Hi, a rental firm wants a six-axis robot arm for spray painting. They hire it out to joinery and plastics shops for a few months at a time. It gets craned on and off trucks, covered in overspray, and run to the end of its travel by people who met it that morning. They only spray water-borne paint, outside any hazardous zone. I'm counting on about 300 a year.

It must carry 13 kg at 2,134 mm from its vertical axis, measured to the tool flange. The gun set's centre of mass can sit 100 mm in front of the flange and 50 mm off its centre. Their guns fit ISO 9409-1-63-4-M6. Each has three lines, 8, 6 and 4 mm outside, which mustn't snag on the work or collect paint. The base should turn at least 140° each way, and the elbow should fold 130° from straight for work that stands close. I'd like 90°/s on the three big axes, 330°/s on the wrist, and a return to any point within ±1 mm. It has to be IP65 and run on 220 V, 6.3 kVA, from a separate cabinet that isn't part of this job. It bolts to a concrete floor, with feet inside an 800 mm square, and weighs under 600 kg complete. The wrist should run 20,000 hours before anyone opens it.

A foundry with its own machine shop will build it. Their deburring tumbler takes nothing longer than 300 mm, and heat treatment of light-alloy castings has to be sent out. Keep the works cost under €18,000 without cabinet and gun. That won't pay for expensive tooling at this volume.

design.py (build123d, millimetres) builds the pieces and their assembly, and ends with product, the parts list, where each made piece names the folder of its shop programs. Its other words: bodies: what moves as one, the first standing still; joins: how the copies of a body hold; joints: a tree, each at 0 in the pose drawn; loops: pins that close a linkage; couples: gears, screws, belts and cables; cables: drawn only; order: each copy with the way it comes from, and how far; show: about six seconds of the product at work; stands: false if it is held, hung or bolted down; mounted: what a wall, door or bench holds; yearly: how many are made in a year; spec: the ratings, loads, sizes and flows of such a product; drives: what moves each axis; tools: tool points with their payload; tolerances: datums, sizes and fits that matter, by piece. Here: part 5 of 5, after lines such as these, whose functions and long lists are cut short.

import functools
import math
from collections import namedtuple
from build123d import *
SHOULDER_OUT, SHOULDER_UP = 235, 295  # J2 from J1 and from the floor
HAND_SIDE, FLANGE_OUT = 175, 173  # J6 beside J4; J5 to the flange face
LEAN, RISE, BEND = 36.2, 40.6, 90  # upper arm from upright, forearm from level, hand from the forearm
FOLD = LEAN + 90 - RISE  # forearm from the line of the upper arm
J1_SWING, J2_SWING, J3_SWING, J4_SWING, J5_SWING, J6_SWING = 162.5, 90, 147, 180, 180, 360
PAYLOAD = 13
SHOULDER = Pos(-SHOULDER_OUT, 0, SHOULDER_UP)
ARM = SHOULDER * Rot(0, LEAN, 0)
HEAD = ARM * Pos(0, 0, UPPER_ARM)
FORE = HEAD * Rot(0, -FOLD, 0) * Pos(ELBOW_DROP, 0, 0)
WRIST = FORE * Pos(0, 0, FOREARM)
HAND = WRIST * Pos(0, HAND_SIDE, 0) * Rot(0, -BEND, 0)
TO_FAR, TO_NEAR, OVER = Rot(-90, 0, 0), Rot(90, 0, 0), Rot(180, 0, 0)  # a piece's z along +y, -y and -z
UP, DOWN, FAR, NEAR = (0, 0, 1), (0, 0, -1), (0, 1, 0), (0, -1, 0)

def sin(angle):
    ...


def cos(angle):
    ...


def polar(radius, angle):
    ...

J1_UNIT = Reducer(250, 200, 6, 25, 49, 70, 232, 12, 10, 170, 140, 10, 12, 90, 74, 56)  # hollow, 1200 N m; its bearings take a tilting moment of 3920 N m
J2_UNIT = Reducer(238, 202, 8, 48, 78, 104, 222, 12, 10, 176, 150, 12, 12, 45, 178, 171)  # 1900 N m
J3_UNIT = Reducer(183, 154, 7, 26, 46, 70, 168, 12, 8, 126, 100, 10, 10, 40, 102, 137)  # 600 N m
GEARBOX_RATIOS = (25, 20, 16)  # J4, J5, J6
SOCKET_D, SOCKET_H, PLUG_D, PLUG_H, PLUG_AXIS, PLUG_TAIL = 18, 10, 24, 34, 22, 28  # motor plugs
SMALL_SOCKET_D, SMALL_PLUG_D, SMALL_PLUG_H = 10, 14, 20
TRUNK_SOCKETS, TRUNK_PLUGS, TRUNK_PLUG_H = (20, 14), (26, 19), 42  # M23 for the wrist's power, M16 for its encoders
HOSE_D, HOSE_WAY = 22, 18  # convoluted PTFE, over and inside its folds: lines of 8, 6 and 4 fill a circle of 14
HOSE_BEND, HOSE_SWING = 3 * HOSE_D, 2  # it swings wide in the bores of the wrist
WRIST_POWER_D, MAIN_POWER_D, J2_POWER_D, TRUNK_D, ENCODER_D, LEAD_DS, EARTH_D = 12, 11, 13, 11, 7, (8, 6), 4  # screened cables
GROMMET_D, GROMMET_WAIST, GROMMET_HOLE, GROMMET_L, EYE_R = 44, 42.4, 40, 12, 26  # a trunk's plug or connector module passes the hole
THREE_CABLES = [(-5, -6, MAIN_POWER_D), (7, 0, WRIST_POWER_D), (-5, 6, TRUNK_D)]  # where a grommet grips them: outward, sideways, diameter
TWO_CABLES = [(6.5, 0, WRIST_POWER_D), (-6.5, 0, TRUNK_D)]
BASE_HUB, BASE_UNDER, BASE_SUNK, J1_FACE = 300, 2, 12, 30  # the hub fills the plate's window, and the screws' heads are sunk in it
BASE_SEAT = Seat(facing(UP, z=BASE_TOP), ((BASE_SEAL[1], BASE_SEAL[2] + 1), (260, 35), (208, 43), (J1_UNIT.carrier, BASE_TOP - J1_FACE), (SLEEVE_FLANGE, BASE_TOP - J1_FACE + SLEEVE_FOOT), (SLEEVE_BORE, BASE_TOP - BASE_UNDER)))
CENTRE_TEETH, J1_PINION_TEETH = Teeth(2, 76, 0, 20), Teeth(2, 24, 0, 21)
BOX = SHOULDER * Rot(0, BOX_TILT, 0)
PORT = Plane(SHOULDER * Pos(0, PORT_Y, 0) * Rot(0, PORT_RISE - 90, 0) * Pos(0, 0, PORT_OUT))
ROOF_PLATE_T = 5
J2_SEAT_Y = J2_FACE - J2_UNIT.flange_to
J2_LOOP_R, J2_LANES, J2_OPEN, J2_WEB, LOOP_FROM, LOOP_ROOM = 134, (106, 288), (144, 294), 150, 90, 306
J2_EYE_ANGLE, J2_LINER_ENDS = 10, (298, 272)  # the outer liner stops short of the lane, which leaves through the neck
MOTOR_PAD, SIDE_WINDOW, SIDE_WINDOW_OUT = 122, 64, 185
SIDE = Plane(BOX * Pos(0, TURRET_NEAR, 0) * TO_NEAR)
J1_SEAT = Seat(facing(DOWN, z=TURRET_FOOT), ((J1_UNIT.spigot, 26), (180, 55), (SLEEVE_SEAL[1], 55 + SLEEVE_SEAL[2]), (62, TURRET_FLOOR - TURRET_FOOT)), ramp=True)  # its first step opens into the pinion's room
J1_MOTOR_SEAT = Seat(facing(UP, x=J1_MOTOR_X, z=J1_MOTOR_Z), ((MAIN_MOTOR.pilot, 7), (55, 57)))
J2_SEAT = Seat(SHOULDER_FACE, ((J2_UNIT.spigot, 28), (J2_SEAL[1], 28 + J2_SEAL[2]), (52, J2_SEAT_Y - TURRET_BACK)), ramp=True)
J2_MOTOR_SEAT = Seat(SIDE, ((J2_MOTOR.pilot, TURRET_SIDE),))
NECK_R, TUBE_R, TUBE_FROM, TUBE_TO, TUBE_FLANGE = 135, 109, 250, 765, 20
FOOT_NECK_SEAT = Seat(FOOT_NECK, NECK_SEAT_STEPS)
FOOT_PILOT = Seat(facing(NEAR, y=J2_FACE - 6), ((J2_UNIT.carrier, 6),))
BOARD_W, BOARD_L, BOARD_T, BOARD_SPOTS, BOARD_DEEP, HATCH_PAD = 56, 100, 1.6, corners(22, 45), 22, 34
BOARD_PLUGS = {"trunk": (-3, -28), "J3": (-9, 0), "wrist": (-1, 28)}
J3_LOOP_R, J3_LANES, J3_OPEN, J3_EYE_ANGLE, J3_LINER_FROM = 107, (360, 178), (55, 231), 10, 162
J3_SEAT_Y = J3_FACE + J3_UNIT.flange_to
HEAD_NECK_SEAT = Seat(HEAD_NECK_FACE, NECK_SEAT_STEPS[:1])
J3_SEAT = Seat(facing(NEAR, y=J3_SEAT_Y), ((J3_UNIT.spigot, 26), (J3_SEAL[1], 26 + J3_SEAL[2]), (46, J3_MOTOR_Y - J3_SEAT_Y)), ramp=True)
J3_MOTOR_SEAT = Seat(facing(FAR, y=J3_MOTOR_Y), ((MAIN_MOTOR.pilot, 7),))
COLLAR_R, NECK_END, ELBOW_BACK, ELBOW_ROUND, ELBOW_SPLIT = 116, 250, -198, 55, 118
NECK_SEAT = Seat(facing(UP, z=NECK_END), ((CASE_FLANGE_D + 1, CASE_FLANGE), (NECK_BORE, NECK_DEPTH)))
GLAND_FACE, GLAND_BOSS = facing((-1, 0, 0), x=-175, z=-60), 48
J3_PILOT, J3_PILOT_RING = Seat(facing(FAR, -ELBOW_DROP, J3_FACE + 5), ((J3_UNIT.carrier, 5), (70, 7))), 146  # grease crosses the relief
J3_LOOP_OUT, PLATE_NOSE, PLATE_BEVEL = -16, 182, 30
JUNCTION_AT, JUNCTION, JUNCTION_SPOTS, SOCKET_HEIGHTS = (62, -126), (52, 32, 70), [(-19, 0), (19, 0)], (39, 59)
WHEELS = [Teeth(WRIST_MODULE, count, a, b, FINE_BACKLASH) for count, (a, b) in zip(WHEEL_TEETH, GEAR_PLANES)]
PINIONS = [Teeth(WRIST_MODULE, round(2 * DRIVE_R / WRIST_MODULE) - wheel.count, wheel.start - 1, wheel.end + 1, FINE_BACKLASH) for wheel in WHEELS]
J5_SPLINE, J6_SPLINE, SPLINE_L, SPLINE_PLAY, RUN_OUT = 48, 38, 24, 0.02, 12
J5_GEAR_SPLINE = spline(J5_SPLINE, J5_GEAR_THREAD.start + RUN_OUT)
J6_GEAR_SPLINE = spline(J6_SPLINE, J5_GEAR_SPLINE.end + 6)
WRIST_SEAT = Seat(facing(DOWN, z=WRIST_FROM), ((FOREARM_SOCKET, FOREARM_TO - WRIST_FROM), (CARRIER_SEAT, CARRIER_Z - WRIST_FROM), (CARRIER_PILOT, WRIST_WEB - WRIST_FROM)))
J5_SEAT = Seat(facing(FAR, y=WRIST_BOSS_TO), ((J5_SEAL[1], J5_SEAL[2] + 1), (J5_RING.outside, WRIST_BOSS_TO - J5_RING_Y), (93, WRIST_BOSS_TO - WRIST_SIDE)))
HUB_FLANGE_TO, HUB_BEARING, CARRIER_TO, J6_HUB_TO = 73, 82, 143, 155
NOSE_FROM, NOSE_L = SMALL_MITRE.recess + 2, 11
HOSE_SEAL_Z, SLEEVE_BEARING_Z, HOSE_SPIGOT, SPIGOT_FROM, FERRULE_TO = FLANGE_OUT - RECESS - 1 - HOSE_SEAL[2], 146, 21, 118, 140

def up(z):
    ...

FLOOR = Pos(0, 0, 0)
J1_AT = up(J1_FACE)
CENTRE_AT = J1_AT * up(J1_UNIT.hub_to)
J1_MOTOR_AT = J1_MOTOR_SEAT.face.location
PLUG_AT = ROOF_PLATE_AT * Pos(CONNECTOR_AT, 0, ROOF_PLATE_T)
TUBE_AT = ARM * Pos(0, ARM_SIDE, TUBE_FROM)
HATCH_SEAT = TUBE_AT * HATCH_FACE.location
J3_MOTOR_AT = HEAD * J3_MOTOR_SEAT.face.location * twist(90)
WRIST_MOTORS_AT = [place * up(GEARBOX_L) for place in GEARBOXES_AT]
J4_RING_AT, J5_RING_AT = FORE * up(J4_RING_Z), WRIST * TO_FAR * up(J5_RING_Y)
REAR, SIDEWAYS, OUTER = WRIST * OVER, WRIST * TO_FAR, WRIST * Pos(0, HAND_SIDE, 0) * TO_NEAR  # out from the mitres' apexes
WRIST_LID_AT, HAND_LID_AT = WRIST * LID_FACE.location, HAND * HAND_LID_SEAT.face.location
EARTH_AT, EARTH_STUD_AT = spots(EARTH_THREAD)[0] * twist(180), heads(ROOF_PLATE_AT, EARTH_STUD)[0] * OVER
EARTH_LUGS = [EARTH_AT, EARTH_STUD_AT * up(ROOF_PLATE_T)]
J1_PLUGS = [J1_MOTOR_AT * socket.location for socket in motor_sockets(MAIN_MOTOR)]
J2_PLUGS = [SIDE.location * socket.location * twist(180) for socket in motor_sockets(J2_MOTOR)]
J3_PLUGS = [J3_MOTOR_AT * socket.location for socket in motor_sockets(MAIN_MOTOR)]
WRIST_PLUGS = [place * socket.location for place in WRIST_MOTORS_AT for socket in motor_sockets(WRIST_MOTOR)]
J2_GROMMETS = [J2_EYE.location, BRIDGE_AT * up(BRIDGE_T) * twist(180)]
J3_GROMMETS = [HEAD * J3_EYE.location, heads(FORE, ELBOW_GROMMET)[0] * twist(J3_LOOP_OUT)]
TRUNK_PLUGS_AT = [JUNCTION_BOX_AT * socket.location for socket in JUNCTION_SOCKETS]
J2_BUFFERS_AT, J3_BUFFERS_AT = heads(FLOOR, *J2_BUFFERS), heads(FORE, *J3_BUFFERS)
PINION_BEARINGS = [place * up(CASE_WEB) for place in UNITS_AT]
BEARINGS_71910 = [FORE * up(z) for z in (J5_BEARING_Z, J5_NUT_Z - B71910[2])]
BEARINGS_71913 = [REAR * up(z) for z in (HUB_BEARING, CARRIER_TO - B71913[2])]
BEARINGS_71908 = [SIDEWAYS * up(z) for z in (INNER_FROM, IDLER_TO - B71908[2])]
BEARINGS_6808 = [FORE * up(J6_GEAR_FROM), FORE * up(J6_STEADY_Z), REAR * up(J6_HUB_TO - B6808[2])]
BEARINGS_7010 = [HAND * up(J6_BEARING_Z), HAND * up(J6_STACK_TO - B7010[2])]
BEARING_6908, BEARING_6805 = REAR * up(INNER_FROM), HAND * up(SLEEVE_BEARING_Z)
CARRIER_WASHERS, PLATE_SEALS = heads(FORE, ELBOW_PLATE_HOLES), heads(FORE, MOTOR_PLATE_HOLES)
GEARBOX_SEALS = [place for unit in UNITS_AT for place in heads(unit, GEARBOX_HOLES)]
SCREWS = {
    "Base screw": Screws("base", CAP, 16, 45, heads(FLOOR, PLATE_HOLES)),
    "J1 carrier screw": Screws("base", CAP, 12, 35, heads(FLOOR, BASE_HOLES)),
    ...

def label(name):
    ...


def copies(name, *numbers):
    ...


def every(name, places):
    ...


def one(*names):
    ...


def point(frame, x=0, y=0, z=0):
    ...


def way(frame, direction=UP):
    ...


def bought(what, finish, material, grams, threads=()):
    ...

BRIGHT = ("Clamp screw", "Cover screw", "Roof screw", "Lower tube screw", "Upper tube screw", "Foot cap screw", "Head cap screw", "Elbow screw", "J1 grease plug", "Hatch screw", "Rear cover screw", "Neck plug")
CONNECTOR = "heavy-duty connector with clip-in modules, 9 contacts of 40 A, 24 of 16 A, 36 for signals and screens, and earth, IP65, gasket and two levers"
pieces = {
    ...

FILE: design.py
    "Connector hood": bought(CONNECTOR, "#7c7c7c paint", "aluminium A380", 750),
    "Connector lever": bought(CONNECTOR, "zinc steel", "steel DC01", 60),
    **{label(name): {"bought": f"{kind.standard} M{kind.size}x{kind.length}", **({"finish": "zinc steel"} if name in BRIGHT else {})} for name, kind in SCREWS.items()},
}

bodies = {
    "base": [*one("Floor plate", "Base", "Cable clamp", "Cable sleeve", "Base seal", "Sleeve grommet", "Earth terminal", "Lock washer", "J1 reducer carrier", "J1 carrier O-ring", "J1 stop", "Stop sleeve")],
    "turret": [*one("Turret", "Sleeve seal", "J1 reducer case", "J1 O-ring", "J1 motor stator", "J2 input seal", "J2 reducer case", "J2 O-ring", "J2 motor stator", "Cover gasket", "Motor cover", "Roof gasket", "Connector plate", "Connector housing", "Connector hood", "Port cover", "Port O-ring", "J1 motor O-ring", "J2 grommet", "J2 inner liner", "J2 outer liner", "Earth stud", "Earth nut"), "Earth terminal-2", "Lock washer-2", *copies("Connector lever", 1, 2), *copies("Eye bolt", 1, 2), *copies("J2 buffer", 1, 2), *copies("Motor plug", 1, 2, 3, 4)],
    "J1 input": one("J1 reducer input", "Centre gear"),
    "J1 rotor": one("J1 motor rotor", "J1 pinion"),
    "J2 rotor": one("J2 motor rotor", "J2 input shaft", "J2 key", "J2 reducer input"),
    "upper arm": [*one("Arm foot", "J2 reducer carrier", "J2 face seal", "Foot cap", "Foot cap O-ring", "Cable bridge", "Arm tube", "Battery board", "Hatch gasket", "Hatch", "Arm head", "J3 face seal", "J3 input seal", "J3 reducer case", "J3 O-ring", "J3 motor stator", "Head cap", "Head cap O-ring", "J2 carrier O-ring", "J3 grommet", "J3 inner liner", "J3 outer liner"), "J2 grommet-2", *copies("Tube O-ring", 1, 2), *copies("Housing dowel", 1, 2), *copies("Motor plug", 5, 6)],
    "J3 rotor": one("J3 motor rotor", "J3 reducer input"),
    "elbow": [
        *one("Elbow plate", "J3 reducer carrier", "Elbow housing", "Rear cover", "Rear gasket", "Junction box", "Power trunk plug", "Encoder trunk plug", "Hose fitting", "Hose grommet", "Gear case", "Motor plate"),
        *one("J4 gearbox housing", "J5 gearbox housing", "J6 gearbox housing", "J4 bearing outer", "J4 seal", "J3 carrier O-ring", "Elbow O-ring", "Gear case O-ring", "Motor plate O-ring", "Bearing 6808 outer"),
        "J3 grommet-2", *copies("Wrist motor stator", 1, 2, 3), *copies("Wrist motor plug", *range(1, 7)), *copies("Buffer", 1, 2), *copies("Housing dowel", 3, 4), *copies("Motor plate dowel", 1, 2),
        *(copy for name in ("Needle bearing", "Gearbox flange", "Gearbox flange O-ring", "Gearbox O-ring") for copy in copies(name, 1, 2, 3)),
        *every("J3 carrier washer", CARRIER_WASHERS), *every("Bonded seal M6", PLATE_SEALS), *every("Bonded seal M5", GEARBOX_SEALS),
    ],

    **{f"J{k + 3} pinion": one(f"J{k + 3} pinion", f"J{k + 3} gearbox output") for k in (1, 2, 3)},
    **{f"J{k + 3} rotor": [f"Wrist motor rotor-{k}", f"J{k + 3} gearbox input-1"] for k in (1, 2, 3)},
    "forearm": [*one("Forearm hub", "J4 bearing inner", "J4 gear", "Forearm collar", "Forearm tube", "Wrist housing", "Wrist cover", "Wrist cover O-ring", "Bearing carrier", "J5 bearing outer", "J5 seal", "Carrier O-ring", "J5 spacer", "Circlip 72"), *copies("Forearm O-ring", 1, 2), *copies("Bearing 71910 outer", 1, 2), *copies("Bearing 71913 outer", 1, 2)],
    "J5 gear": ["J5 gear-1", "Locknut-2", "Bearing 6808 outer-2", *copies("Bearing 71910 inner", 1, 2)],
    "J6 gear": [*one("J6 gear", "Hose guide"), *copies("Bearing 6808 inner", 1, 2)],
    "J5 shaft": [*one("J5 drive tube", "J5 hub", "J5 mitre gear", "J5 shim", "Hub locknut", "Preload ring", "Bearing 6908 outer"), "Bearing 6808 outer-3", *copies("Bearing 71913 inner", 1, 2)],
    "J6 shaft": [*one("J6 drive tube", "J6 hub", "J6 mitre gear", "Mitre spacer", "Bell nut", "Bearing 6908 inner"), "Bearing 6808 inner-3", "Hose guide-2"],
    "idler mitre": ["J6 mitre gear-2"],
    "hand": [*one("Hand housing", "Seal ring", "J5 bearing inner", "J5 spindle", "Hand cover", "Hand cover O-ring", "Bearing plate", "J6 seal", "Bearing spacer", "Bearing plate O-ring"), "J5 mitre gear-2", "J5 shim-2", *copies("Bearing 71908 outer", 1, 2), *copies("Bearing 7010 outer", 1, 2)],
    "idler": [*one("Idler shaft", "Idler shim"), "J6 mitre gear-3", *copies("Bell nut", 2, 3), *copies("Mitre spacer", 2, 3), *copies("Bearing 71908 inner", 1, 2)],
    "flange": [*one("Tool flange", "Locknut", "Hose seal", "Bearing 6805 outer", "Circlip 37"), "J6 mitre gear-4", "Bell nut-4", "Mitre spacer-4", *copies("Bearing 7010 inner", 1, 2)],
    "hose end": one("Hose sleeve", "Hose ferrule", "Bearing 6805 inner", "Circlip 25"),
}
for name, kind in SCREWS.items():
    bodies[kind.body] += copies(name)

PRESSED = [
    # Lip seals, dowels and the stud are drawn at their nominal size; their grip is in their own tolerance
    ("Cable sleeve-1", "Base-1"), ("Base seal-1", "Base-1"), ("Sleeve seal-1", "Turret-1"), ("J2 input seal-1", "Turret-1"), ("J2 face seal-1", "Arm foot-1"),
    ("J3 input seal-1", "Arm head-1"), ("J3 face seal-1", "Arm head-1"), ("J4 seal-1", "Gear case-1"), ("J5 seal-1", "Wrist housing-1"), ("J6 seal-1", "Bearing plate-1"),
    ("Sleeve grommet-1", "Cable sleeve-1"), ("Stop sleeve-1", "J1 stop-1"), ("Earth stud-1", "Connector plate-1"), ("Hose seal-1", "Tool flange-1"), ("Hose grommet-1", "Motor plate-1"), ("Seal ring-1", "Hand housing-1"),
    *zip(copies("J2 grommet", 1, 2) + copies("J3 grommet", 1, 2), one("Turret", "Cable bridge", "Arm head", "Elbow plate")),
    *zip(copies("Housing dowel", 1, 2, 3, 4), one("Arm foot", "Arm head", "Elbow plate", "Elbow plate")),
    *zip(copies("Motor plate dowel", 1, 2), one("Motor plate") * 2),  # with sealant, as their holes go through
    *zip(copies("Hose guide", 1, 2), one("J6 gear", "J6 hub")),
    *((f"{joint} pinion-1", f"{joint} gearbox output-1") for joint in ("J4", "J5", "J6")),
    *zip(copies("Bearing 71910 inner", 1, 2) + copies("Bearing 71913 inner", 1, 2) + copies("Bearing 71908 inner", 1, 2), one("J5 gear", "J5 gear", "J5 hub", "J5 hub", "Idler shaft", "Idler shaft")),
    *zip(copies("Needle bearing", 1, 2, 3), one("Gear case") * 3),
    *zip(copies("Bearing 6808 inner", 1, 2, 3) + one("Bearing 6908 inner", "Bearing 6805 inner"), one("J6 gear", "J6 gear", "J6 hub", "J6 hub", "Hose sleeve")),
    # The plugs are pushed on, and locked by their own ring or latch
    *zip(copies("Motor plug", *range(1, 7)), one(*(f"J{k} motor stator" for k in (1, 1, 2, 2, 3, 3)))),
    *zip(copies("Wrist motor plug", *range(1, 7)), copies("Wrist motor stator", 1, 1, 2, 2, 3, 3)),
    *zip(one("Power trunk plug", "Encoder trunk plug"), one("Junction box") * 2),
]
# Once the mitres are set, retaining compound takes the play out of the splines that need not slide, and locks the bell nuts; the idler's first mitre gear gets it too
BONDED = [("J5 drive tube-1", "J5 hub-1"), ("J6 drive tube-1", "J6 hub-1"), *zip(copies("J6 mitre gear", 1, 3, 4), one("J6 hub", "Idler shaft", "Tool flange"))]
BONDED += zip(one("J2 inner liner", "J2 outer liner", "J3 inner liner", "J3 outer liner"), one("Turret", "Turret", "Arm head", "Arm head"))  # each stands on its channel's floor


AXES = ("J1", "J2", "J3", "J4", "J5", "J6")


def hinge(name, on, moves, frame, direction=UP, travel=None):
    return {"name": name, "type": "hinge", "on": on, "moves": moves, "at": point(frame), "axis": way(frame, direction), **({"range": [round(v, 1) for v in travel], "after": {other: 0 for other in AXES if other != name}} if travel else {})}


joints = [
    hinge("J1", "base", "turret", J1_AT, UP, (-J1_SWING, J1_SWING)),
    hinge("J2", "turret", "upper arm", SHOULDER * Pos(0, J2_SEAT_Y, 0), FAR, (-J2_SWING - LEAN, J2_SWING - LEAN)),
    hinge("J3", "upper arm", "elbow", HEAD * Pos(0, J3_SEAT_Y, 0), FAR, (FOLD - J3_SWING, FOLD + J3_SWING)),
    hinge("J4", "elbow", "forearm", J4_RING_AT, UP, (-J4_SWING, J4_SWING)),
    hinge("J5", "forearm", "hand", J5_RING_AT, UP, (BEND - J5_SWING, BEND + J5_SWING)),
    hinge("J6", "hand", "flange", BEARINGS_7010[1], UP, (-J6_SWING, J6_SWING)),
    hinge("J1 input", "turret", "J1 input", CENTRE_AT),
    hinge("J1 rotor", "turret", "J1 rotor", J1_MOTOR_AT),
    hinge("J2 rotor", "turret", "J2 rotor", SIDE.location, DOWN),
    hinge("J3 rotor", "upper arm", "J3 rotor", J3_MOTOR_AT),
    *(hinge(f"J{k + 4} pinion", "elbow", f"J{k + 4} pinion", place) for k, place in enumerate(PINION_BEARINGS)),
    *(hinge(f"J{k + 4} rotor", "elbow", f"J{k + 4} rotor", place, DOWN) for k, place in enumerate(WRIST_MOTORS_AT)),
    hinge("J5 gear", "elbow", "J5 gear", BEARINGS_71910[0]),
    hinge("J6 gear", "elbow", "J6 gear", BEARINGS_6808[0]),
    hinge("J5 shaft", "forearm", "J5 shaft", BEARINGS_71913[0], DOWN),
    hinge("J6 shaft", "forearm", "J6 shaft", BEARING_6908, DOWN),
    hinge("idler mitre", "forearm", "idler mitre", SIDEWAYS * up(NOSE_FROM + NOSE_L / 2)),
    hinge("idler", "hand", "idler", BEARINGS_71908[0]),
    hinge("hose end", "flange", "hose end", BEARING_6805),
]

# J5 and J6 are driven through the links before them, so their motors turn with those axes too.
# Each of these loops is a spline, which makes its two bodies one shaft
SPLINES = [(["idler", "idler mitre"], SIDEWAYS, J6_SPLINE, NOSE_FROM + NOSE_L / 2), (["J6 gear", "J6 shaft"], FORE, J6_SPLINE, J6_GEAR_SPLINE.end - 9), (["J5 gear", "J5 shaft"], FORE, J5_SPLINE, J5_GEAR_SPLINE.end - 9)]
loops = [{"between": pair, "at": point(frame, count / 2, 0, z), "axis": way(frame)} for pair, frame, count, z in SPLINES]


def couple(follows, drive, ratio, follower, driver, unit=False):
    return {"follows": follows, "drive": drive, "ratio": ratio, "between": [follower, driver], **({"unit": True} if unit else {})}


SPURS = [-wheel.count / pinion.count for wheel, pinion in zip(WHEELS, PINIONS)]
couples = [
    couple("J1 input", "J1", J1_UNIT.ratio, "J1 reducer input-1", "J1 reducer case-1", True),
    couple("J1 rotor", "J1 input", -CENTRE_TEETH.count / J1_PINION_TEETH.count, "J1 pinion-1", "Centre gear-1"),
    couple("J2 rotor", "J2", J2_UNIT.ratio, "J2 reducer input-1", "J2 reducer carrier-1", True),
    couple("J3 rotor", "J3", J3_UNIT.ratio, "J3 reducer input-1", "J3 reducer carrier-1", True),
    couple("J4 pinion", "J4", SPURS[0], "J4 pinion-1", "J4 gear-1"),
    couple("J5 shaft", "J5", 1, "J5 mitre gear-1", "J5 mitre gear-2"),
    couple("J5 pinion", "J5 gear", SPURS[1], "J5 pinion-1", "J5 gear-1"),
    couple("idler", "J6", 1, "J6 mitre gear-3", "J6 mitre gear-4"),
    couple("J6 shaft", "idler mitre", 1, "J6 mitre gear-1", "J6 mitre gear-2"),
    couple("J6 pinion", "J6 gear", SPURS[2], "J6 pinion-1", "J6 gear-1"),
    *(couple(f"J{k + 4} rotor", f"J{k + 4} pinion", ratio, f"J{k + 4} gearbox input-1", f"J{k + 4} gearbox output-1", True) for k, ratio in enumerate(GEARBOX_RATIOS)),
]


def drive(joint, motor, number, rated, peak, speed, **more):
    return {"joint": joint, "by": [f"{motor} motor stator-{number}", f"{motor} motor rotor-{number}"], "rated": rated, "peak": peak, "speed": speed, "brake": True, **more}


# Peak: the servo drives' current limits, set to what reducers, gears and bearings bear.
# With all three at full speed one way, the wrist motors turn 4310, 5430 and 5600 rpm.
drives = [
    drive("J1", "J1", 1, 1000, 2500, 101.4),
    drive("J2", "J2", 1, 1900, 4700, 105.6),
    drive("J3", "J3", 1, 600, 1500, 130.49),
    drive("J4", "Wrist", 1, 112, 170, 368.4),
    drive("J5", "Wrist", 2, 70, 110, 415.38, **{"with": "J4"}),
    drive("J6", "Wrist", 3, 32, 45, 545.45, **{"with": "J5"}),  # its motor turns with J4 as well
]


def pilot(seat, step=0):
    d, depth = seat.steps[step]
    return {"at": point(seat.face.location, z=2 - depth), "d": d, "size": "H7", "ra": 1.6}


PILOTS = {
    "Base": [pilot(BASE_SEAT, 3), pilot(BASE_SEAT, 4)], "Turret": [pilot(J1_SEAT), pilot(J2_SEAT), pilot(J1_MOTOR_SEAT), pilot(J2_MOTOR_SEAT)],
    "Arm foot": [pilot(FOOT_PILOT), pilot(FOOT_NECK_SEAT)], "Arm head": [pilot(J3_SEAT), pilot(J3_MOTOR_SEAT), pilot(HEAD_NECK_SEAT)],
    "Elbow plate": [pilot(J3_PILOT)], "Elbow housing": [pilot(NECK_SEAT, 1)], "Wrist housing": [pilot(WRIST_SEAT), pilot(WRIST_SEAT, 2), pilot(J5_SEAT), pilot(J5_SEAT, 1)],
}
tolerances = {**{name: {"general": "ISO 2768-mK", "features": fits} for name, fits in PILOTS.items()}, "together": [["Gear case", "Motor plate"]]}


# ---------------------------------------------------------------- order of assembly
def put(what, frame, direction=UP, travel=400):
    return {"put": one(what) if isinstance(what, str) and what[0] != "@" else [what] if isinstance(what, str) else what, "from": way(frame, direction), "travel": travel}


def first(*what):
    return {"put": list(what)}


def fasten(name, travel=None):
    """A step for each direction that the screws go in from."""
    kind, sides = SCREWS[name], {}
    for copy, place in zip(copies(name), kind.places):
        sides.setdefault(tuple(round(v, 3) + 0 for v in way(place)), (place, []))[1].append(copy)
    return [put(names, place, UP, travel or kind.length + 20) for place, names in sides.values()]


def fasten_beside(name, frame):
    """Screws between the tube's flanges come in from the side."""
    kind, axis = SCREWS[name], Axis(frame.position, way(frame))
    outward = [(place.position - axis.position).cross(axis.direction).cross(axis.direction) * -1 for place in kind.places]
    return [{"put": [copy], "path": [way(place, (0, 0, kind.length + 5)), [round(v, 3) for v in side * 3]]} for copy, place, side in zip(copies(name), kind.places, outward)]


def group(name, steps, frame, direction=UP, travel=400):
    return [{"group": name, "steps": steps}, put(f"@{name}", frame, direction, travel)]


def rings(name, number):
    return [f"{name} inner-{number}", f"{name} outer-{number}"]


def parts(joint, unit="reducer"):
    return one(*(f"{joint} {unit} {part}" for part in (("case", "carrier", "input") if unit == "reducer" else ("housing", "output", "input"))))


def motor_with_plugs(name, number, plug, places, start):
    return [first(f"{name} motor stator-{number}", f"{name} motor rotor-{number}"), *(put([f"{plug}-{start + k}"], place, UP, 40) for k, place in enumerate(places))]


def drive_unit(k):
    """A gearbox gets its flange and its pinion on the bench, and goes in through the motor plate."""
    joint = f"J{k + 4}"
    four = range(4 * k + 1, 4 * k + 5)
    unit = [
        first(*parts(joint, "gearbox")), put([f"Gearbox O-ring-{k + 1}"], FORE), put([f"Gearbox flange-{k + 1}"], FORE), put(copies("Bonded seal M5", *four), FORE, UP, 40),
        put(copies("Gearbox screw", *four), FORE, UP, 40), put(f"{joint} pinion", FORE), put([f"Gearbox flange O-ring-{k + 1}"], FORE),
    ]
    return [*group(f"{joint} unit", unit, FORE, DOWN), put(copies("Gearbox flange screw", 2 * k + 1, 2 * k + 2), FORE, DOWN, 120)]


def two_moves(what, frame, *moves):
    return {"put": what, "path": [way(frame, move) for move in moves]}


base_and_turret = [
    first("Turret-1"),
    put("Sleeve seal", FLOOR, DOWN),
    # Grease stands outside both O-rings, so the reducer's case flange and its carrier's face go on with anaerobic flange sealant round their screw holes
    *group("J1 unit", [first(*parts("J1")), put("J1 O-ring", FLOOR), put("Centre gear", FLOOR), *fasten("Centre gear screw")], FLOOR, DOWN),
    *fasten("J1 case screw"),
    *group("base", [first("Base-1"), put("Cable sleeve", FLOOR), put("Sleeve grommet", FLOOR), put("Base seal", FLOOR), put("J1 carrier O-ring", FLOOR), put("J1 stop", FLOOR), *fasten("J1 stop screw"), put("Stop sleeve", FLOOR)], FLOOR, DOWN),
    *fasten("J1 carrier screw"), put("Earth terminal", FLOOR, DOWN), put("Lock washer", FLOOR, DOWN), *fasten("Earth screw"),
    put("Floor plate", FLOOR, DOWN), *fasten("Base screw"), put("Cable clamp", FLOOR), *fasten("Clamp screw"), *fasten("J1 grease plug"), *fasten("J1 drain plug"), *fasten("J2 drain plug"),
    two_moves(["J2 grommet-1"], J2_GROMMETS[0], (0, 0, 16), (0, 80, 0), (0, 0, -300)),
    put("J1 motor O-ring", FLOOR),
    *group("J1 motor", [*motor_with_plugs("J1", 1, "Motor plug", J1_PLUGS, 1), put("J1 pinion", FLOOR, DOWN), *fasten("J1 set screw")], FLOOR),
    *fasten("J1 motor screw"),
    put("J2 input seal", FLOOR, FAR),
    *group("J2 unit", [first(*parts("J2")), put("J2 O-ring", FLOOR, NEAR)], FLOOR, FAR),
    *fasten("J2 case screw"), put("J2 inner liner", FLOOR, FAR), put("J2 outer liner", FLOOR, FAR),
    *group("J2 motor", [*motor_with_plugs("J2", 1, "Motor plug", J2_PLUGS, 3), put("J2 input shaft", FLOOR, FAR), *fasten("J2 set screw"), put("J2 key", BOX, (1, 0, 0))], FLOOR, NEAR),
    *fasten("J2 motor screw"),
    *(put([f"J2 buffer-{k + 1}"], place, UP, 30) for k, place in enumerate(J2_BUFFERS_AT)),
    *(put([f"Eye bolt-{k}"], FLOOR, UP, 50) for k in (1, 2)),  # the front one with thread sealant
]
upper_arm = [
    *group("foot", [first("Arm foot-1"), put("J2 face seal", FLOOR, NEAR), put("J2 carrier O-ring", FLOOR, NEAR), put("Housing dowel", ARM), put("Cable bridge", ARM), *fasten("Bridge screw"), put(["J2 grommet-2"], ARM)], FLOOR, FAR),
    *fasten("J2 carrier screw"), *fasten("J2 grease plug"),
    *group("tube", [first("Arm tube-1"), put("Tube O-ring", ARM, DOWN), put(["Tube O-ring-2"], ARM)], ARM), *fasten_beside("Lower tube screw", TUBE_AT),
    *group("head", [
        first("Arm head-1"), put(["Housing dowel-2"], ARM, DOWN), put("J3 input seal", FLOOR, NEAR), put("J3 face seal", FLOOR, NEAR),
        two_moves(["J3 grommet-1"], J3_GROMMETS[0], (0, 0, 15), (-70, 0, 0), (0, -300, 0)),
        *group("J3 unit", [first(*parts("J3")), put("J3 O-ring", FLOOR, FAR)], FLOOR, NEAR), *fasten("J3 case screw"),
        *group("J3 motor", motor_with_plugs("J3", 1, "Motor plug", J3_PLUGS, 5), FLOOR, FAR), *fasten("J3 motor screw"), *fasten("J3 grease plug"),
        put("J3 inner liner", FLOOR, NEAR), put("J3 outer liner", FLOOR, NEAR),
    ], ARM),
    *fasten_beside("Upper tube screw", TUBE_AT), *fasten("Purge port plug"),
    *group("elbow plate", [first("Elbow plate-1"), put(["J3 grommet-2"], FLOOR, NEAR), *fasten("J3 drain plug"), put("J3 carrier O-ring", FLOOR, FAR), put("Elbow O-ring", FLOOR, NEAR), put(copies("Housing dowel", 3, 4), FLOOR, NEAR), *(put([f"Buffer-{k + 1}"], place, UP, 30) for k, place in enumerate(J3_BUFFERS_AT))], FLOOR, NEAR),
    put(every("J3 carrier washer", CARRIER_WASHERS), FLOOR, NEAR, 40), *fasten("J3 carrier screw"),
    put("Junction box", FLOOR, NEAR), *fasten("Junction screw", 90), put(one("Power trunk plug", "Encoder trunk plug"), FORE, UP, 40),
]
wrist_drive = [
    first("Gear case-1"), put("Gear case O-ring", FORE, DOWN), put(copies("Needle bearing", 1, 2, 3), FORE, DOWN), *fasten("Gear case plug"),
    put(rings("J4 bearing", 1), FORE), *fasten("J4 ring screw"), put("J4 seal", FORE),
    *group("hub", [first("Forearm hub-1"), put("Forearm O-ring", FORE), put(rings("Bearing 71910", 1), FORE), put("J5 spacer", FORE), put(rings("Bearing 71910", 2), FORE), put("Circlip 72", FORE)], FORE),
    *fasten("Hub screw"), put("J4 gear", FORE, DOWN), *fasten("J4 gear screw"),
    put("J5 gear", FORE, DOWN), put(["Locknut-2"], FORE),
    *group("J6 gear", [first("J6 gear-1"), put(rings("Bearing 6808", 2), FORE), put(rings("Bearing 6808", 1), FORE, DOWN), put("Hose guide", FORE)], FORE, DOWN),
    put("Motor plate O-ring", FORE, DOWN), *group("motor plate", [first("Motor plate-1"), put(copies("Motor plate dowel", 1, 2), FORE), put("Hose grommet", FORE, DOWN)], FORE, DOWN),
    put(every("Bonded seal M6", PLATE_SEALS), FORE, DOWN, 40), *fasten("Motor plate screw"),
    *(step for k in (0, 1, 2) for step in drive_unit(k)),
    *(step for k in (0, 1, 2) for step in group(f"J{k + 4} motor", motor_with_plugs("Wrist", k + 1, "Wrist motor plug", WRIST_PLUGS[2 * k:2 * k + 2], 2 * k + 1), FORE, DOWN)),
    *fasten("Wrist motor screw"),
]
wrist = [
    first("Wrist housing-1"),
    *group("spindle", [
        first("J5 spindle-1"), put(rings("J5 bearing", 1), WRIST, FAR),
        *group("idler", [first("Idler shaft-1"), put(rings("Bearing 71908", 1), WRIST, NEAR), put("Idler shim", WRIST, FAR)], WRIST, NEAR),
        put(rings("Bearing 71908", 2), WRIST, FAR), put(["Mitre spacer-2"], WRIST, NEAR), put(["J5 shim-2"], WRIST, NEAR),
    ], WRIST, FAR),
    *fasten("J5 ring screw"), put("J5 seal", WRIST, FAR),
    two_moves(["J5 mitre gear-2"], WRIST, (0, -45, 0), (0, 0, -250)),
    *group("hand", [first("Hand housing-1"), put("Seal ring", WRIST, NEAR)], WRIST, FAR), *fasten("Hand screw", 150),
    two_moves(["J6 mitre gear-2"], WRIST, (0, -36, 0), (0, 0, -250)), two_moves(["Bell nut-2"], WRIST, (0, -36, 0), (0, 0, -250)),
    put(["Mitre spacer-3"], WRIST, FAR), put(["J6 mitre gear-3"], WRIST, FAR), put(["Bell nut-3"], WRIST, FAR),
    put("Bearing plate O-ring", HAND),
    *group("flange", [
        first("Tool flange-1"), *group("bearing plate", [first("Bearing plate-1"), put("J6 seal", HAND)], HAND, DOWN),
        put(rings("Bearing 7010", 2), HAND, DOWN), put("Bearing spacer", HAND, DOWN), put(rings("Bearing 7010", 1), HAND, DOWN), put("Locknut", HAND, DOWN),
        put(["Mitre spacer-4"], HAND, DOWN), put(["J6 mitre gear-4"], HAND, DOWN), put(["Bell nut-4"], HAND, DOWN),
    ], HAND),
    *fasten("Bearing plate screw"), *fasten("Hand grease plug"),
    *group("cartridge", [
        first("Bearing carrier-1"), put("Carrier O-ring", REAR, DOWN), put(["Forearm O-ring-2"], REAR),
        *group("J5 hub", [
            first("J5 hub-1"),
            *group("J6 hub", [first("J6 hub-1"), put(rings("Bearing 6908", 1), REAR, DOWN), put(rings("Bearing 6808", 3), REAR), put(["Hose guide-2"], REAR)], REAR, DOWN),
            put("Preload ring", REAR, DOWN), put("J5 shim", REAR, DOWN), put("J5 mitre gear", REAR, DOWN), *fasten("Mitre screw"), put(rings("Bearing 71913", 1), REAR),
            put("Mitre spacer", REAR, DOWN), put("J6 mitre gear", REAR, DOWN), put("Bell nut", REAR, DOWN),
        ], REAR, DOWN),
        put(rings("Bearing 71913", 2), REAR), put("Hub locknut", REAR),
    ], REAR),
    *fasten("Carrier screw", 80),
    put("J6 drive tube", REAR), put("J5 drive tube", REAR, UP, 500), put("Forearm tube", REAR, UP, 550), *fasten("Wrist screw"),
]
# The hose is fed in from the flange with its sleeve crimped on, and is cut to length at the elbow's fitting
hose_end = [
    *group("hose end", [first("Hose sleeve-1"), put(rings("Bearing 6805", 1), HAND, DOWN), put("Circlip 25", HAND, DOWN), put("Hose ferrule", HAND, DOWN)], HAND, UP, 100),
    put("Circlip 37", HAND, UP, 60), put("Hose seal", HAND, UP, 60),
]
# The trunks are drawn through the open covers, laid in their loops and gripped by the slit grommets; they come out the same way
covers = [
    put("Rear gasket", FORE, DOWN, 60), put("Rear cover", FORE, DOWN, 60), *fasten("Rear cover screw"), *fasten("Neck plug"),
    *group("hand cover", [first("Hand cover-1"), put("Hand cover O-ring", HAND_LID_AT, DOWN)], HAND_LID_AT, UP, 30), *fasten("Hand cover screw"),
    *group("wrist cover", [first("Wrist cover-1"), put("Wrist cover O-ring", WRIST_LID_AT, DOWN)], WRIST_LID_AT, UP, 30), *fasten("Wrist cover screw"),
    *group("head cap", [first("Head cap-1"), put("Head cap O-ring", FLOOR, NEAR)], FLOOR, FAR), *fasten("Head cap screw"),
    *group("foot cap", [first("Foot cap-1"), put("Foot cap O-ring", FLOOR, NEAR)], FLOOR, FAR), *fasten("Foot cap screw"),
    put("Battery board", FLOOR, NEAR, 60), *fasten("Board screw", 50), put("Hatch gasket", FLOOR, NEAR, 60), put("Hatch", FLOOR, NEAR, 60), *fasten("Hatch screw"),
    put("Cover gasket", FLOOR, NEAR), put("Motor cover", FLOOR, NEAR), *fasten("Cover screw"),
    put("Roof gasket", PLUG_AT, UP, 60),
    *group("connector", [first("Connector plate-1"), put("Earth stud", PLUG_AT), *(put([part], PLUG_AT, DOWN) for part in ("Earth terminal-2", "Lock washer-2", "Earth nut-1")), put([*one("Connector housing", "Connector hood"), *copies("Connector lever", 1, 2)], PLUG_AT), *fasten("Connector screw")], PLUG_AT, UP, 60),
    *fasten("Roof screw"), put("Port O-ring", PORT.location, UP, 30), put("Port cover", PORT.location, UP, 30), *fasten("Port screw"), *fasten("Port plug"),
]
order = [
    *base_and_turret, *upper_arm,
    # The drive goes into the elbow on the bench; its motors are plugged later, through the rear window
    *group("elbow", [first("Elbow housing-1"), put("Hose fitting", FORE, (-1, 0, 0), 40), *group("wrist drive", wrist_drive, FORE, UP, 450), *fasten("Gear case screw", 60)], FLOOR, NEAR),
    # With J3 folded 25 degrees further, a straight driver passes the neck of the head to the two rear screws
    put(copies("Elbow screw", 1, 2), FLOOR, NEAR, 300), *(two_moves([copy], FORE, (0, 60, 0), (0, 0, -150)) for copy in copies("Elbow screw", 3, 4)),
    # The J5 tube leads the J6 tube onto its gear; the flange and the hand are turned until the splines engage
    put("Forearm collar", FORE), *fasten("Collar screw"), *group("forearm", wrist, FORE), *fasten("Forearm screw"), *hose_end, *covers,
]

# ---------------------------------------------------------------- cables
# The cabinet (220 V, 6.3 kVA) holds the controller, six servo drives, the 24 V brake relays and the two-channel stop
# circuit, which takes the power off the drives and lets the brakes close. All of it reaches the arm at the connector.
#   Rail      Source                    Voltage   Current
#   Motor     the axis' servo drive     220 V 3~  J1 and J3 8 A (24 peak), J2 16 A (48), J4 to J6 4.5 A (13.5)
#   Brakes    cabinet supply by relay   24 V      J1 and J3 0.8 A, J2 1.2 A, J4 to J6 0.3 A
#   Encoders  the axis' servo drive     5 V       0.15 A each, on a pair of its own of 0.34 mm2: 0.06 V is lost in the arm, and 0.016 V
#                                                 in a metre of the cabinet's cable. A 3.6 V cell on the battery board keeps all six turn counts,
#                                                 with the cabinet unplugged too: a pair of the trunk takes it back to the connector, for J1 and J2
#   Load              Driver or input          Cable
#   J1 motor, brake   drive 1, relay 1         J1 power, 4 x 1.5 mm2 and a brake pair
#   J2 motor, brake   drive 2, relay 2         J2 power, 4 x 2.5 mm2 and a brake pair
#   J3 motor, brake   drive 3, relay 3         J3 power, as J1's, through the J2 loop
#   J4 to J6, brakes  drives and relays 4 to 6 wrist power trunk, 10 x 0.75 mm2 and 3 brake pairs of 0.25, both loops, plug, junction box, three leads
#   J1, J2 encoders   inputs 1 and 2           a cable each, 3 pairs
#   J3 encoder        input 3                  encoder trunk of 9 pairs, J2 loop, battery board, J3 encoder cable
#   J4 to J6 encoders inputs 4 to 6            the same trunk and board, wrist encoder trunk of 7 pairs, J3 loop, plug, junction box, three leads
#   Earth             the connector's earth    4 mm2 to a stud in the connector plate, and a coiled lead through the J1 sleeve to a screw in the base;
#                                              each motor's earth core bonds its link through the bare flange
# Every cable has a braided screen, which goes on through plugs and board, and its pairs are twisted. Those in the loops are drag-chain cables
# with a PUR sheath; they roll at 7.5 diameters or more between the liners, and a grommet grips each end of the loop.
# Each is made up on the bench with its plug and its clip-in module for the connector, and all of these pass the grommets' holes.
# The cabinet's breakers and drives guard them; its own cable is left out.
# The connector's modules unclip and drop through the plate, so the plate lifts off without pulling on the leads.
POWER, SIGNAL, EARTH, BACK = "#e07818 rubber", "#2f7d4f rubber", "#a8c030 rubber", (-1, 0, 0)
J2_TURN, J3_TURN = 182 - LEAN / 2, 98.5 + FOLD / 2  # where each loop turns back: its U rolls half as far as the link swings
J2_LOOP_END, J3_LOOP_BEND = 105, 48  # the angle in the foot at which the J2 loop leaves for the neck; the J3 loop's bend into the elbow plate
LEAD_EXITS = [(80, 90, 168), (68, 90, 164), (42, 104, 167), (42, 94, 162), (42, 82, 176), (54, 76, 162)]  # x and y on the junction box; how far back the lead runs
COIL_R, COIL_TURNS, COIL_PITCH, COIL_LEAD = 15, 9, 7, 43  # the earth lead's coil in the sleeve, which takes up the swing of J1


def via(body, frame, at, direction):
    return [body, point(frame, *at), way(frame, Vector(direction).normalized())]


def cable(d, finish, *points):
    return {"d": d, "finish": finish, "through": [each for each, before in zip(points, (None, *points)) if not before or math.dist(each[1], before[1]) > 0.5]}


def path(frame, *corners):
    return [point(frame, *corner) for corner in corners]


def route(body, d, *corners):
    """Straight runs from corner to corner, with a bend of three diameters at each."""
    corners = [Vector(corner) for corner in corners]
    runs = [(end - start).normalized() for start, end in zip(corners, corners[1:])]
    stations = [(corners[0], runs[0])]
    for corner, before, after in zip(corners[1:], runs, runs[1:]):
        back = 3 * d * math.tan(math.radians(before.get_angle(after)) / 2)
        stations += [(corner - before * back, before), (corner + after * back, after)]
    return [via(body, FLOOR, at, direction) for at, direction in (*stations, (corners[-1], runs[-1]))]


def from_connector(x, y, down_to):
    start = point(PLUG_AT, x, y, -ROOF_PLATE_T)
    return [start, (start[0], y, down_to)]


def into_plug(plug, lead_in):
    return path(plug, (PLUG_TAIL + lead_in, 0, PLUG_AXIS), (PLUG_TAIL, 0, PLUG_AXIS))


def on_ring(body, frame, radius, angle, y, heading=0, lanes=(0, 1)):
    """Heading: 0 along the ring, 90 across to the second lane, 180 back."""
    x, z = polar(radius, angle)
    return via(body, frame, (x, y, z), (-cos(heading) * sin(angle), math.copysign(1, lanes[1] - lanes[0]) * sin(heading), cos(heading) * cos(angle)))


def rolling_loop(bodies, frame, radius, lanes, start, turn, end):
    """Out along one lane, round a U, and back along the other."""
    half = (lanes[1] - lanes[0]) / 2
    out = [on_ring(bodies[0], frame, radius, start + (turn - start) * k / 4, lanes[0]) for k in range(1, 5)]
    bend = [on_ring(bodies[1], frame, radius, turn + math.degrees(abs(half) / radius) * sin(a), lanes[0] + half * (1 - cos(a)), a, lanes) for a in (45, 90, 135)]
    return [*out, *bend, *(on_ring(bodies[1], frame, radius, turn + (end - turn) * k / 3, lanes[1], 180) for k in range(4))]


def to_j1_motor(k, d):
    return route("turret", d, *from_connector(31, (-10, 10)[k], 300), *into_plug(J1_PLUGS[k], 16))


def to_j2_motor(k, d):
    """Past the J1 motor, and through the side window into the motor cover."""
    start = [[*from_connector(13, -9, 266), (-27, -78, 240)], [*from_connector(46, -13, 262), (-4, -84, 244)]][k]
    x, y = ((SIDE_WINDOW_OUT - 8, -4), (SIDE_WINDOW_OUT + 12, 12))[k]
    return route("turret", d, *start, *path(SIDE.location, (x, y, -44), (x, y, 26)), *into_plug(J2_PLUGS[k], 24))


def to_upper_arm(k, *onward):
    """One of three cables from the connector, through the eye, the J2 loop and the bridge."""
    out, side, d = THREE_CABLES[k]
    radius, lanes = J2_LOOP_R + out, (J2_LANES[0] - side, J2_LANES[1] + side)
    start = from_connector(*((46, -2, 263), (46, 10, 276), (15, 10, 263))[k])
    x, _, level = start[1]
    eye = path(J2_GROMMETS[0], (out, side, (SHOULDER_UP + radius * sin(J2_EYE_ANGLE) - level) / cos(J2_EYE_ANGLE)), (out, side, -GROMMET_L))
    end_x, end_z = polar(radius, J2_LOOP_END)
    neck = path(ARM, (end_x, lanes[1], end_z), (-out, lanes[1], end_z + (out + end_x) * cos(J2_LOOP_END) / sin(J2_LOOP_END)), (-out, lanes[1], TUBE_FROM + 30))
    return [*route("turret", d, *start, (x, lanes[0], level), *eye), *rolling_loop(("turret", "upper arm"), SHOULDER, radius, lanes, J2_EYE_ANGLE, J2_TURN, J2_LOOP_END - LEAN), *route("upper arm", d, *neck, *onward)]


def to_j3_eye(k):
    out = TWO_CABLES[k][0]
    return [*path(HEAD, (77 + out, J3_LANES[0], -270), (77 + out, J3_LANES[0], -135)), *path(J3_GROMMETS[0], (out, 0, 28), (out, 0, -GROMMET_L))]


def to_junction_box(k):
    """One of two trunks from the eye, through the J3 loop and the elbow plate to its plug."""
    out, _, d = TWO_CABLES[k]
    radius, gripped = J3_LOOP_R + out, J3_LANES[1] - J3_LOOP_BEND - ELBOW_SPLIT
    loop = rolling_loop(("upper arm", "elbow"), HEAD, radius, J3_LANES, J3_EYE_ANGLE, J3_TURN, FOLD + J3_LOOP_OUT + math.degrees(J3_LOOP_BEND / radius))
    return [*loop, *route("elbow", d, *path(J3_GROMMETS[1], (out, 0, -gripped), (out, 0, SOCKET_HEIGHTS[k])), point(TRUNK_PLUGS_AT[k], z=TRUNK_PLUG_H))]


def to_wrist_motor(k):
    """A lead from the back of the junction box, which runs behind the motors and is plugged through the rear window."""
    (x, y, back), (plug_x, plug_y, plug_z) = LEAD_EXITS[k], point(FORE.inverse() * WRIST_PLUGS[k], z=SMALL_PLUG_H)
    return route("elbow", LEAD_DS[k % 2], *path(FORE, (x, y, JUNCTION_AT[1] - JUNCTION[1] / 2), (x, y, -back), (plug_x, plug_y, -back), (plug_x, plug_y, plug_z)))


def from_board(name, along, out=50):
    x, y = BOARD_PLUGS[name]
    return path(HATCH_SEAT, (x, y, -BOARD_DEEP), (x, y, -BOARD_DEEP - out), (x, y + along, -BOARD_DEEP - out))


def to_j3_motor(k):
    return [point(J3_PLUGS[k], PLUG_TAIL + 36, 0, 260), *into_plug(J3_PLUGS[k], 36)]


def earth_coil():
    """Off the J1 axis, down the coil, and back to the axis at the sleeve's grommet."""
    low, bend = J1_FACE + GROMMET_L + COIL_LEAD, 3 * EARTH_D
    high = low + COIL_TURNS * COIL_PITCH
    lead = [(COIL_R, 0, 0), (COIL_R, -bend, 0), (COIL_R, -bend, 1.5 * bend), (0, 0, COIL_LEAD - bend / 2), (0, 0, COIL_LEAD)]
    turns = [via("base", FLOOR, (*polar(COIL_R, a), high - COIL_PITCH * a / 360), (*polar(2 * math.pi * COIL_R, a + 90), -COIL_PITCH)) for a in range(45, 360 * COIL_TURNS, 45)]
    return [*route("base", EARTH_D, *path(up(high), *lead[::-1])), *turns, *route("base", EARTH_D, *path(up(low) * OVER, *lead))]

cables = [
    *(cable(d, finish, *to_j1_motor(k, d)) for k, (d, finish) in enumerate(((MAIN_POWER_D, POWER), (ENCODER_D, SIGNAL)))),
    *(cable(d, finish, *to_j2_motor(k, d)) for k, (d, finish) in enumerate(((J2_POWER_D, POWER), (ENCODER_D, SIGNAL)))),
    cable(MAIN_POWER_D, POWER, *to_upper_arm(0, *path(ARM, (40, 296, 380), (30, 376, 520)), *to_j3_motor(0))),
    cable(WRIST_POWER_D, POWER, *to_upper_arm(1, *path(ARM, (-32, 330, 380), (-10, 412, 490), (56, 402, 600)), *to_j3_eye(0)), *to_junction_box(0)),
    cable(TRUNK_D, SIGNAL, *to_upper_arm(2, *from_board("trunk", -60)[::-1])),
    cable(ENCODER_D, SIGNAL, *route("upper arm", ENCODER_D, *from_board("J3", 50, 66), *to_j3_motor(1))),
    cable(TRUNK_D, SIGNAL, *route("upper arm", TRUNK_D, *from_board("wrist", 60), *to_j3_eye(1)), *to_junction_box(1)),
    *(cable(LEAD_DS[k % 2], (POWER, SIGNAL)[k % 2], *to_wrist_motor(k)) for k in range(6)),
    cable(EARTH_D, EARTH, via("turret", PLUG_AT, (-44, 0, -ROOF_PLATE_T), DOWN), via("turret", PLUG_AT, (-44, -16, -21), NEAR), via("turret", PLUG_AT, (-44, -32, -19), NEAR), via("turret", PLUG_AT, (-59, -47, -13), BACK), via("turret", PLUG_AT, (-74, -32, -8), FAR), via("turret", EARTH_LUGS[1], (0, 16, 2), NEAR)),
    cable(EARTH_D, EARTH, *route("turret", EARTH_D, *from_connector(35, 0, 255), (0, 0, 235), (0, 0, 220)), *earth_coil(), via("base", FLOOR, (0, 0, J1_FACE), DOWN), via("base", FLOOR, (0, -18, 11), NEAR), via("base", EARTH_AT, (0, 16, 2), (0, -1, 0))),
    # One convoluted PTFE hose lines the way from the fitting under the elbow to the flange, and keeps the gun's paint, air and trigger lines from the
    # motors and gears. The fitting holds one end and the sleeve the other; the shafts and the flange turn round it, so the axes don't twist it.
    # Its bore takes lines of 8, 6 and 4 with room to slide: 300 Nl/min at 3 bar run at 44 m/s in the first. They come with the gun.
    cable(
        HOSE_D, "#e8e8e0 plastic",
        *route("elbow", HOSE_D, point(FORE * GLAND_FACE.location, z=20), *path(FORE, (0, 0, GLAND_FACE.origin.Z), (0, 0, J6_GEAR_SPLINE.end))),
        via("forearm", WRIST, (0, 0, -J6_HUB_TO), UP), via("forearm", WRIST, (0, -HOSE_SWING, HOSE_SWING - HOSE_BEND), UP), via("forearm", WRIST, (0, HOSE_BEND - HOSE_SWING, HOSE_SWING), FAR),
        via("hand", HAND, (0, HOSE_SWING - HOSE_BEND, -HOSE_SWING), FAR), via("hand", HAND, (0, HOSE_SWING, HOSE_BEND - HOSE_SWING), UP), via("hose end", HAND, (0, 0, SPIGOT_FROM - 8), UP), via("hose end", HAND, (0, 0, SPIGOT_FROM), UP),
    ),
]

product = {
    "name": "Six-axis painting robot arm",
    "yearly": 300,
    "pieces": pieces,
    "bodies": bodies,
    "joins": [*([a, b, "press"] for a, b in PRESSED), *([a, b, "glue"] for a, b in BONDED), ["Hose ferrule-1", "Hose sleeve-1", "crimp"]],
    "joints": joints,
    "loops": loops,
    "couples": couples,
    "drives": drives,
    "tools": [{"on": "Tool flange-1", "at": point(HAND, z=FLANGE_OUT), "payload_kg": PAYLOAD}],
    "cables": cables,
    "order": order,
    "tolerances": tolerances,
    "show": [
        {"move": {"J1": -40, "J2": -35, "J3": 15, "J4": 0, "J5": 70, "J6": 90}, "seconds": 1.4},
        {"move": {"J1": 35, "J2": -38, "J3": 15, "J4": 90, "J5": 125, "J6": 0}, "seconds": 1.5},
        {"move": {"J1": 35, "J2": -55, "J3": -5, "J4": 60, "J5": 135, "J6": -90}, "seconds": 0.7},
        {"move": {"J1": -40, "J2": -55, "J3": -5, "J4": -95, "J5": 130, "J6": 90}, "seconds": 1.5},
        {"move": {"J1": 0, "J2": 0, "J3": 0, "J4": 0, "J5": 0, "J6": 0}, "seconds": 1.4},
    ],
    "stands": False,
    "mounted": ["Floor plate-1"],
    "spec": {"grams": 556000, "volts": 220, "watts": 6300, "ip": 65, "mates": [["Tool flange-1", "PCD 63"]]},
}
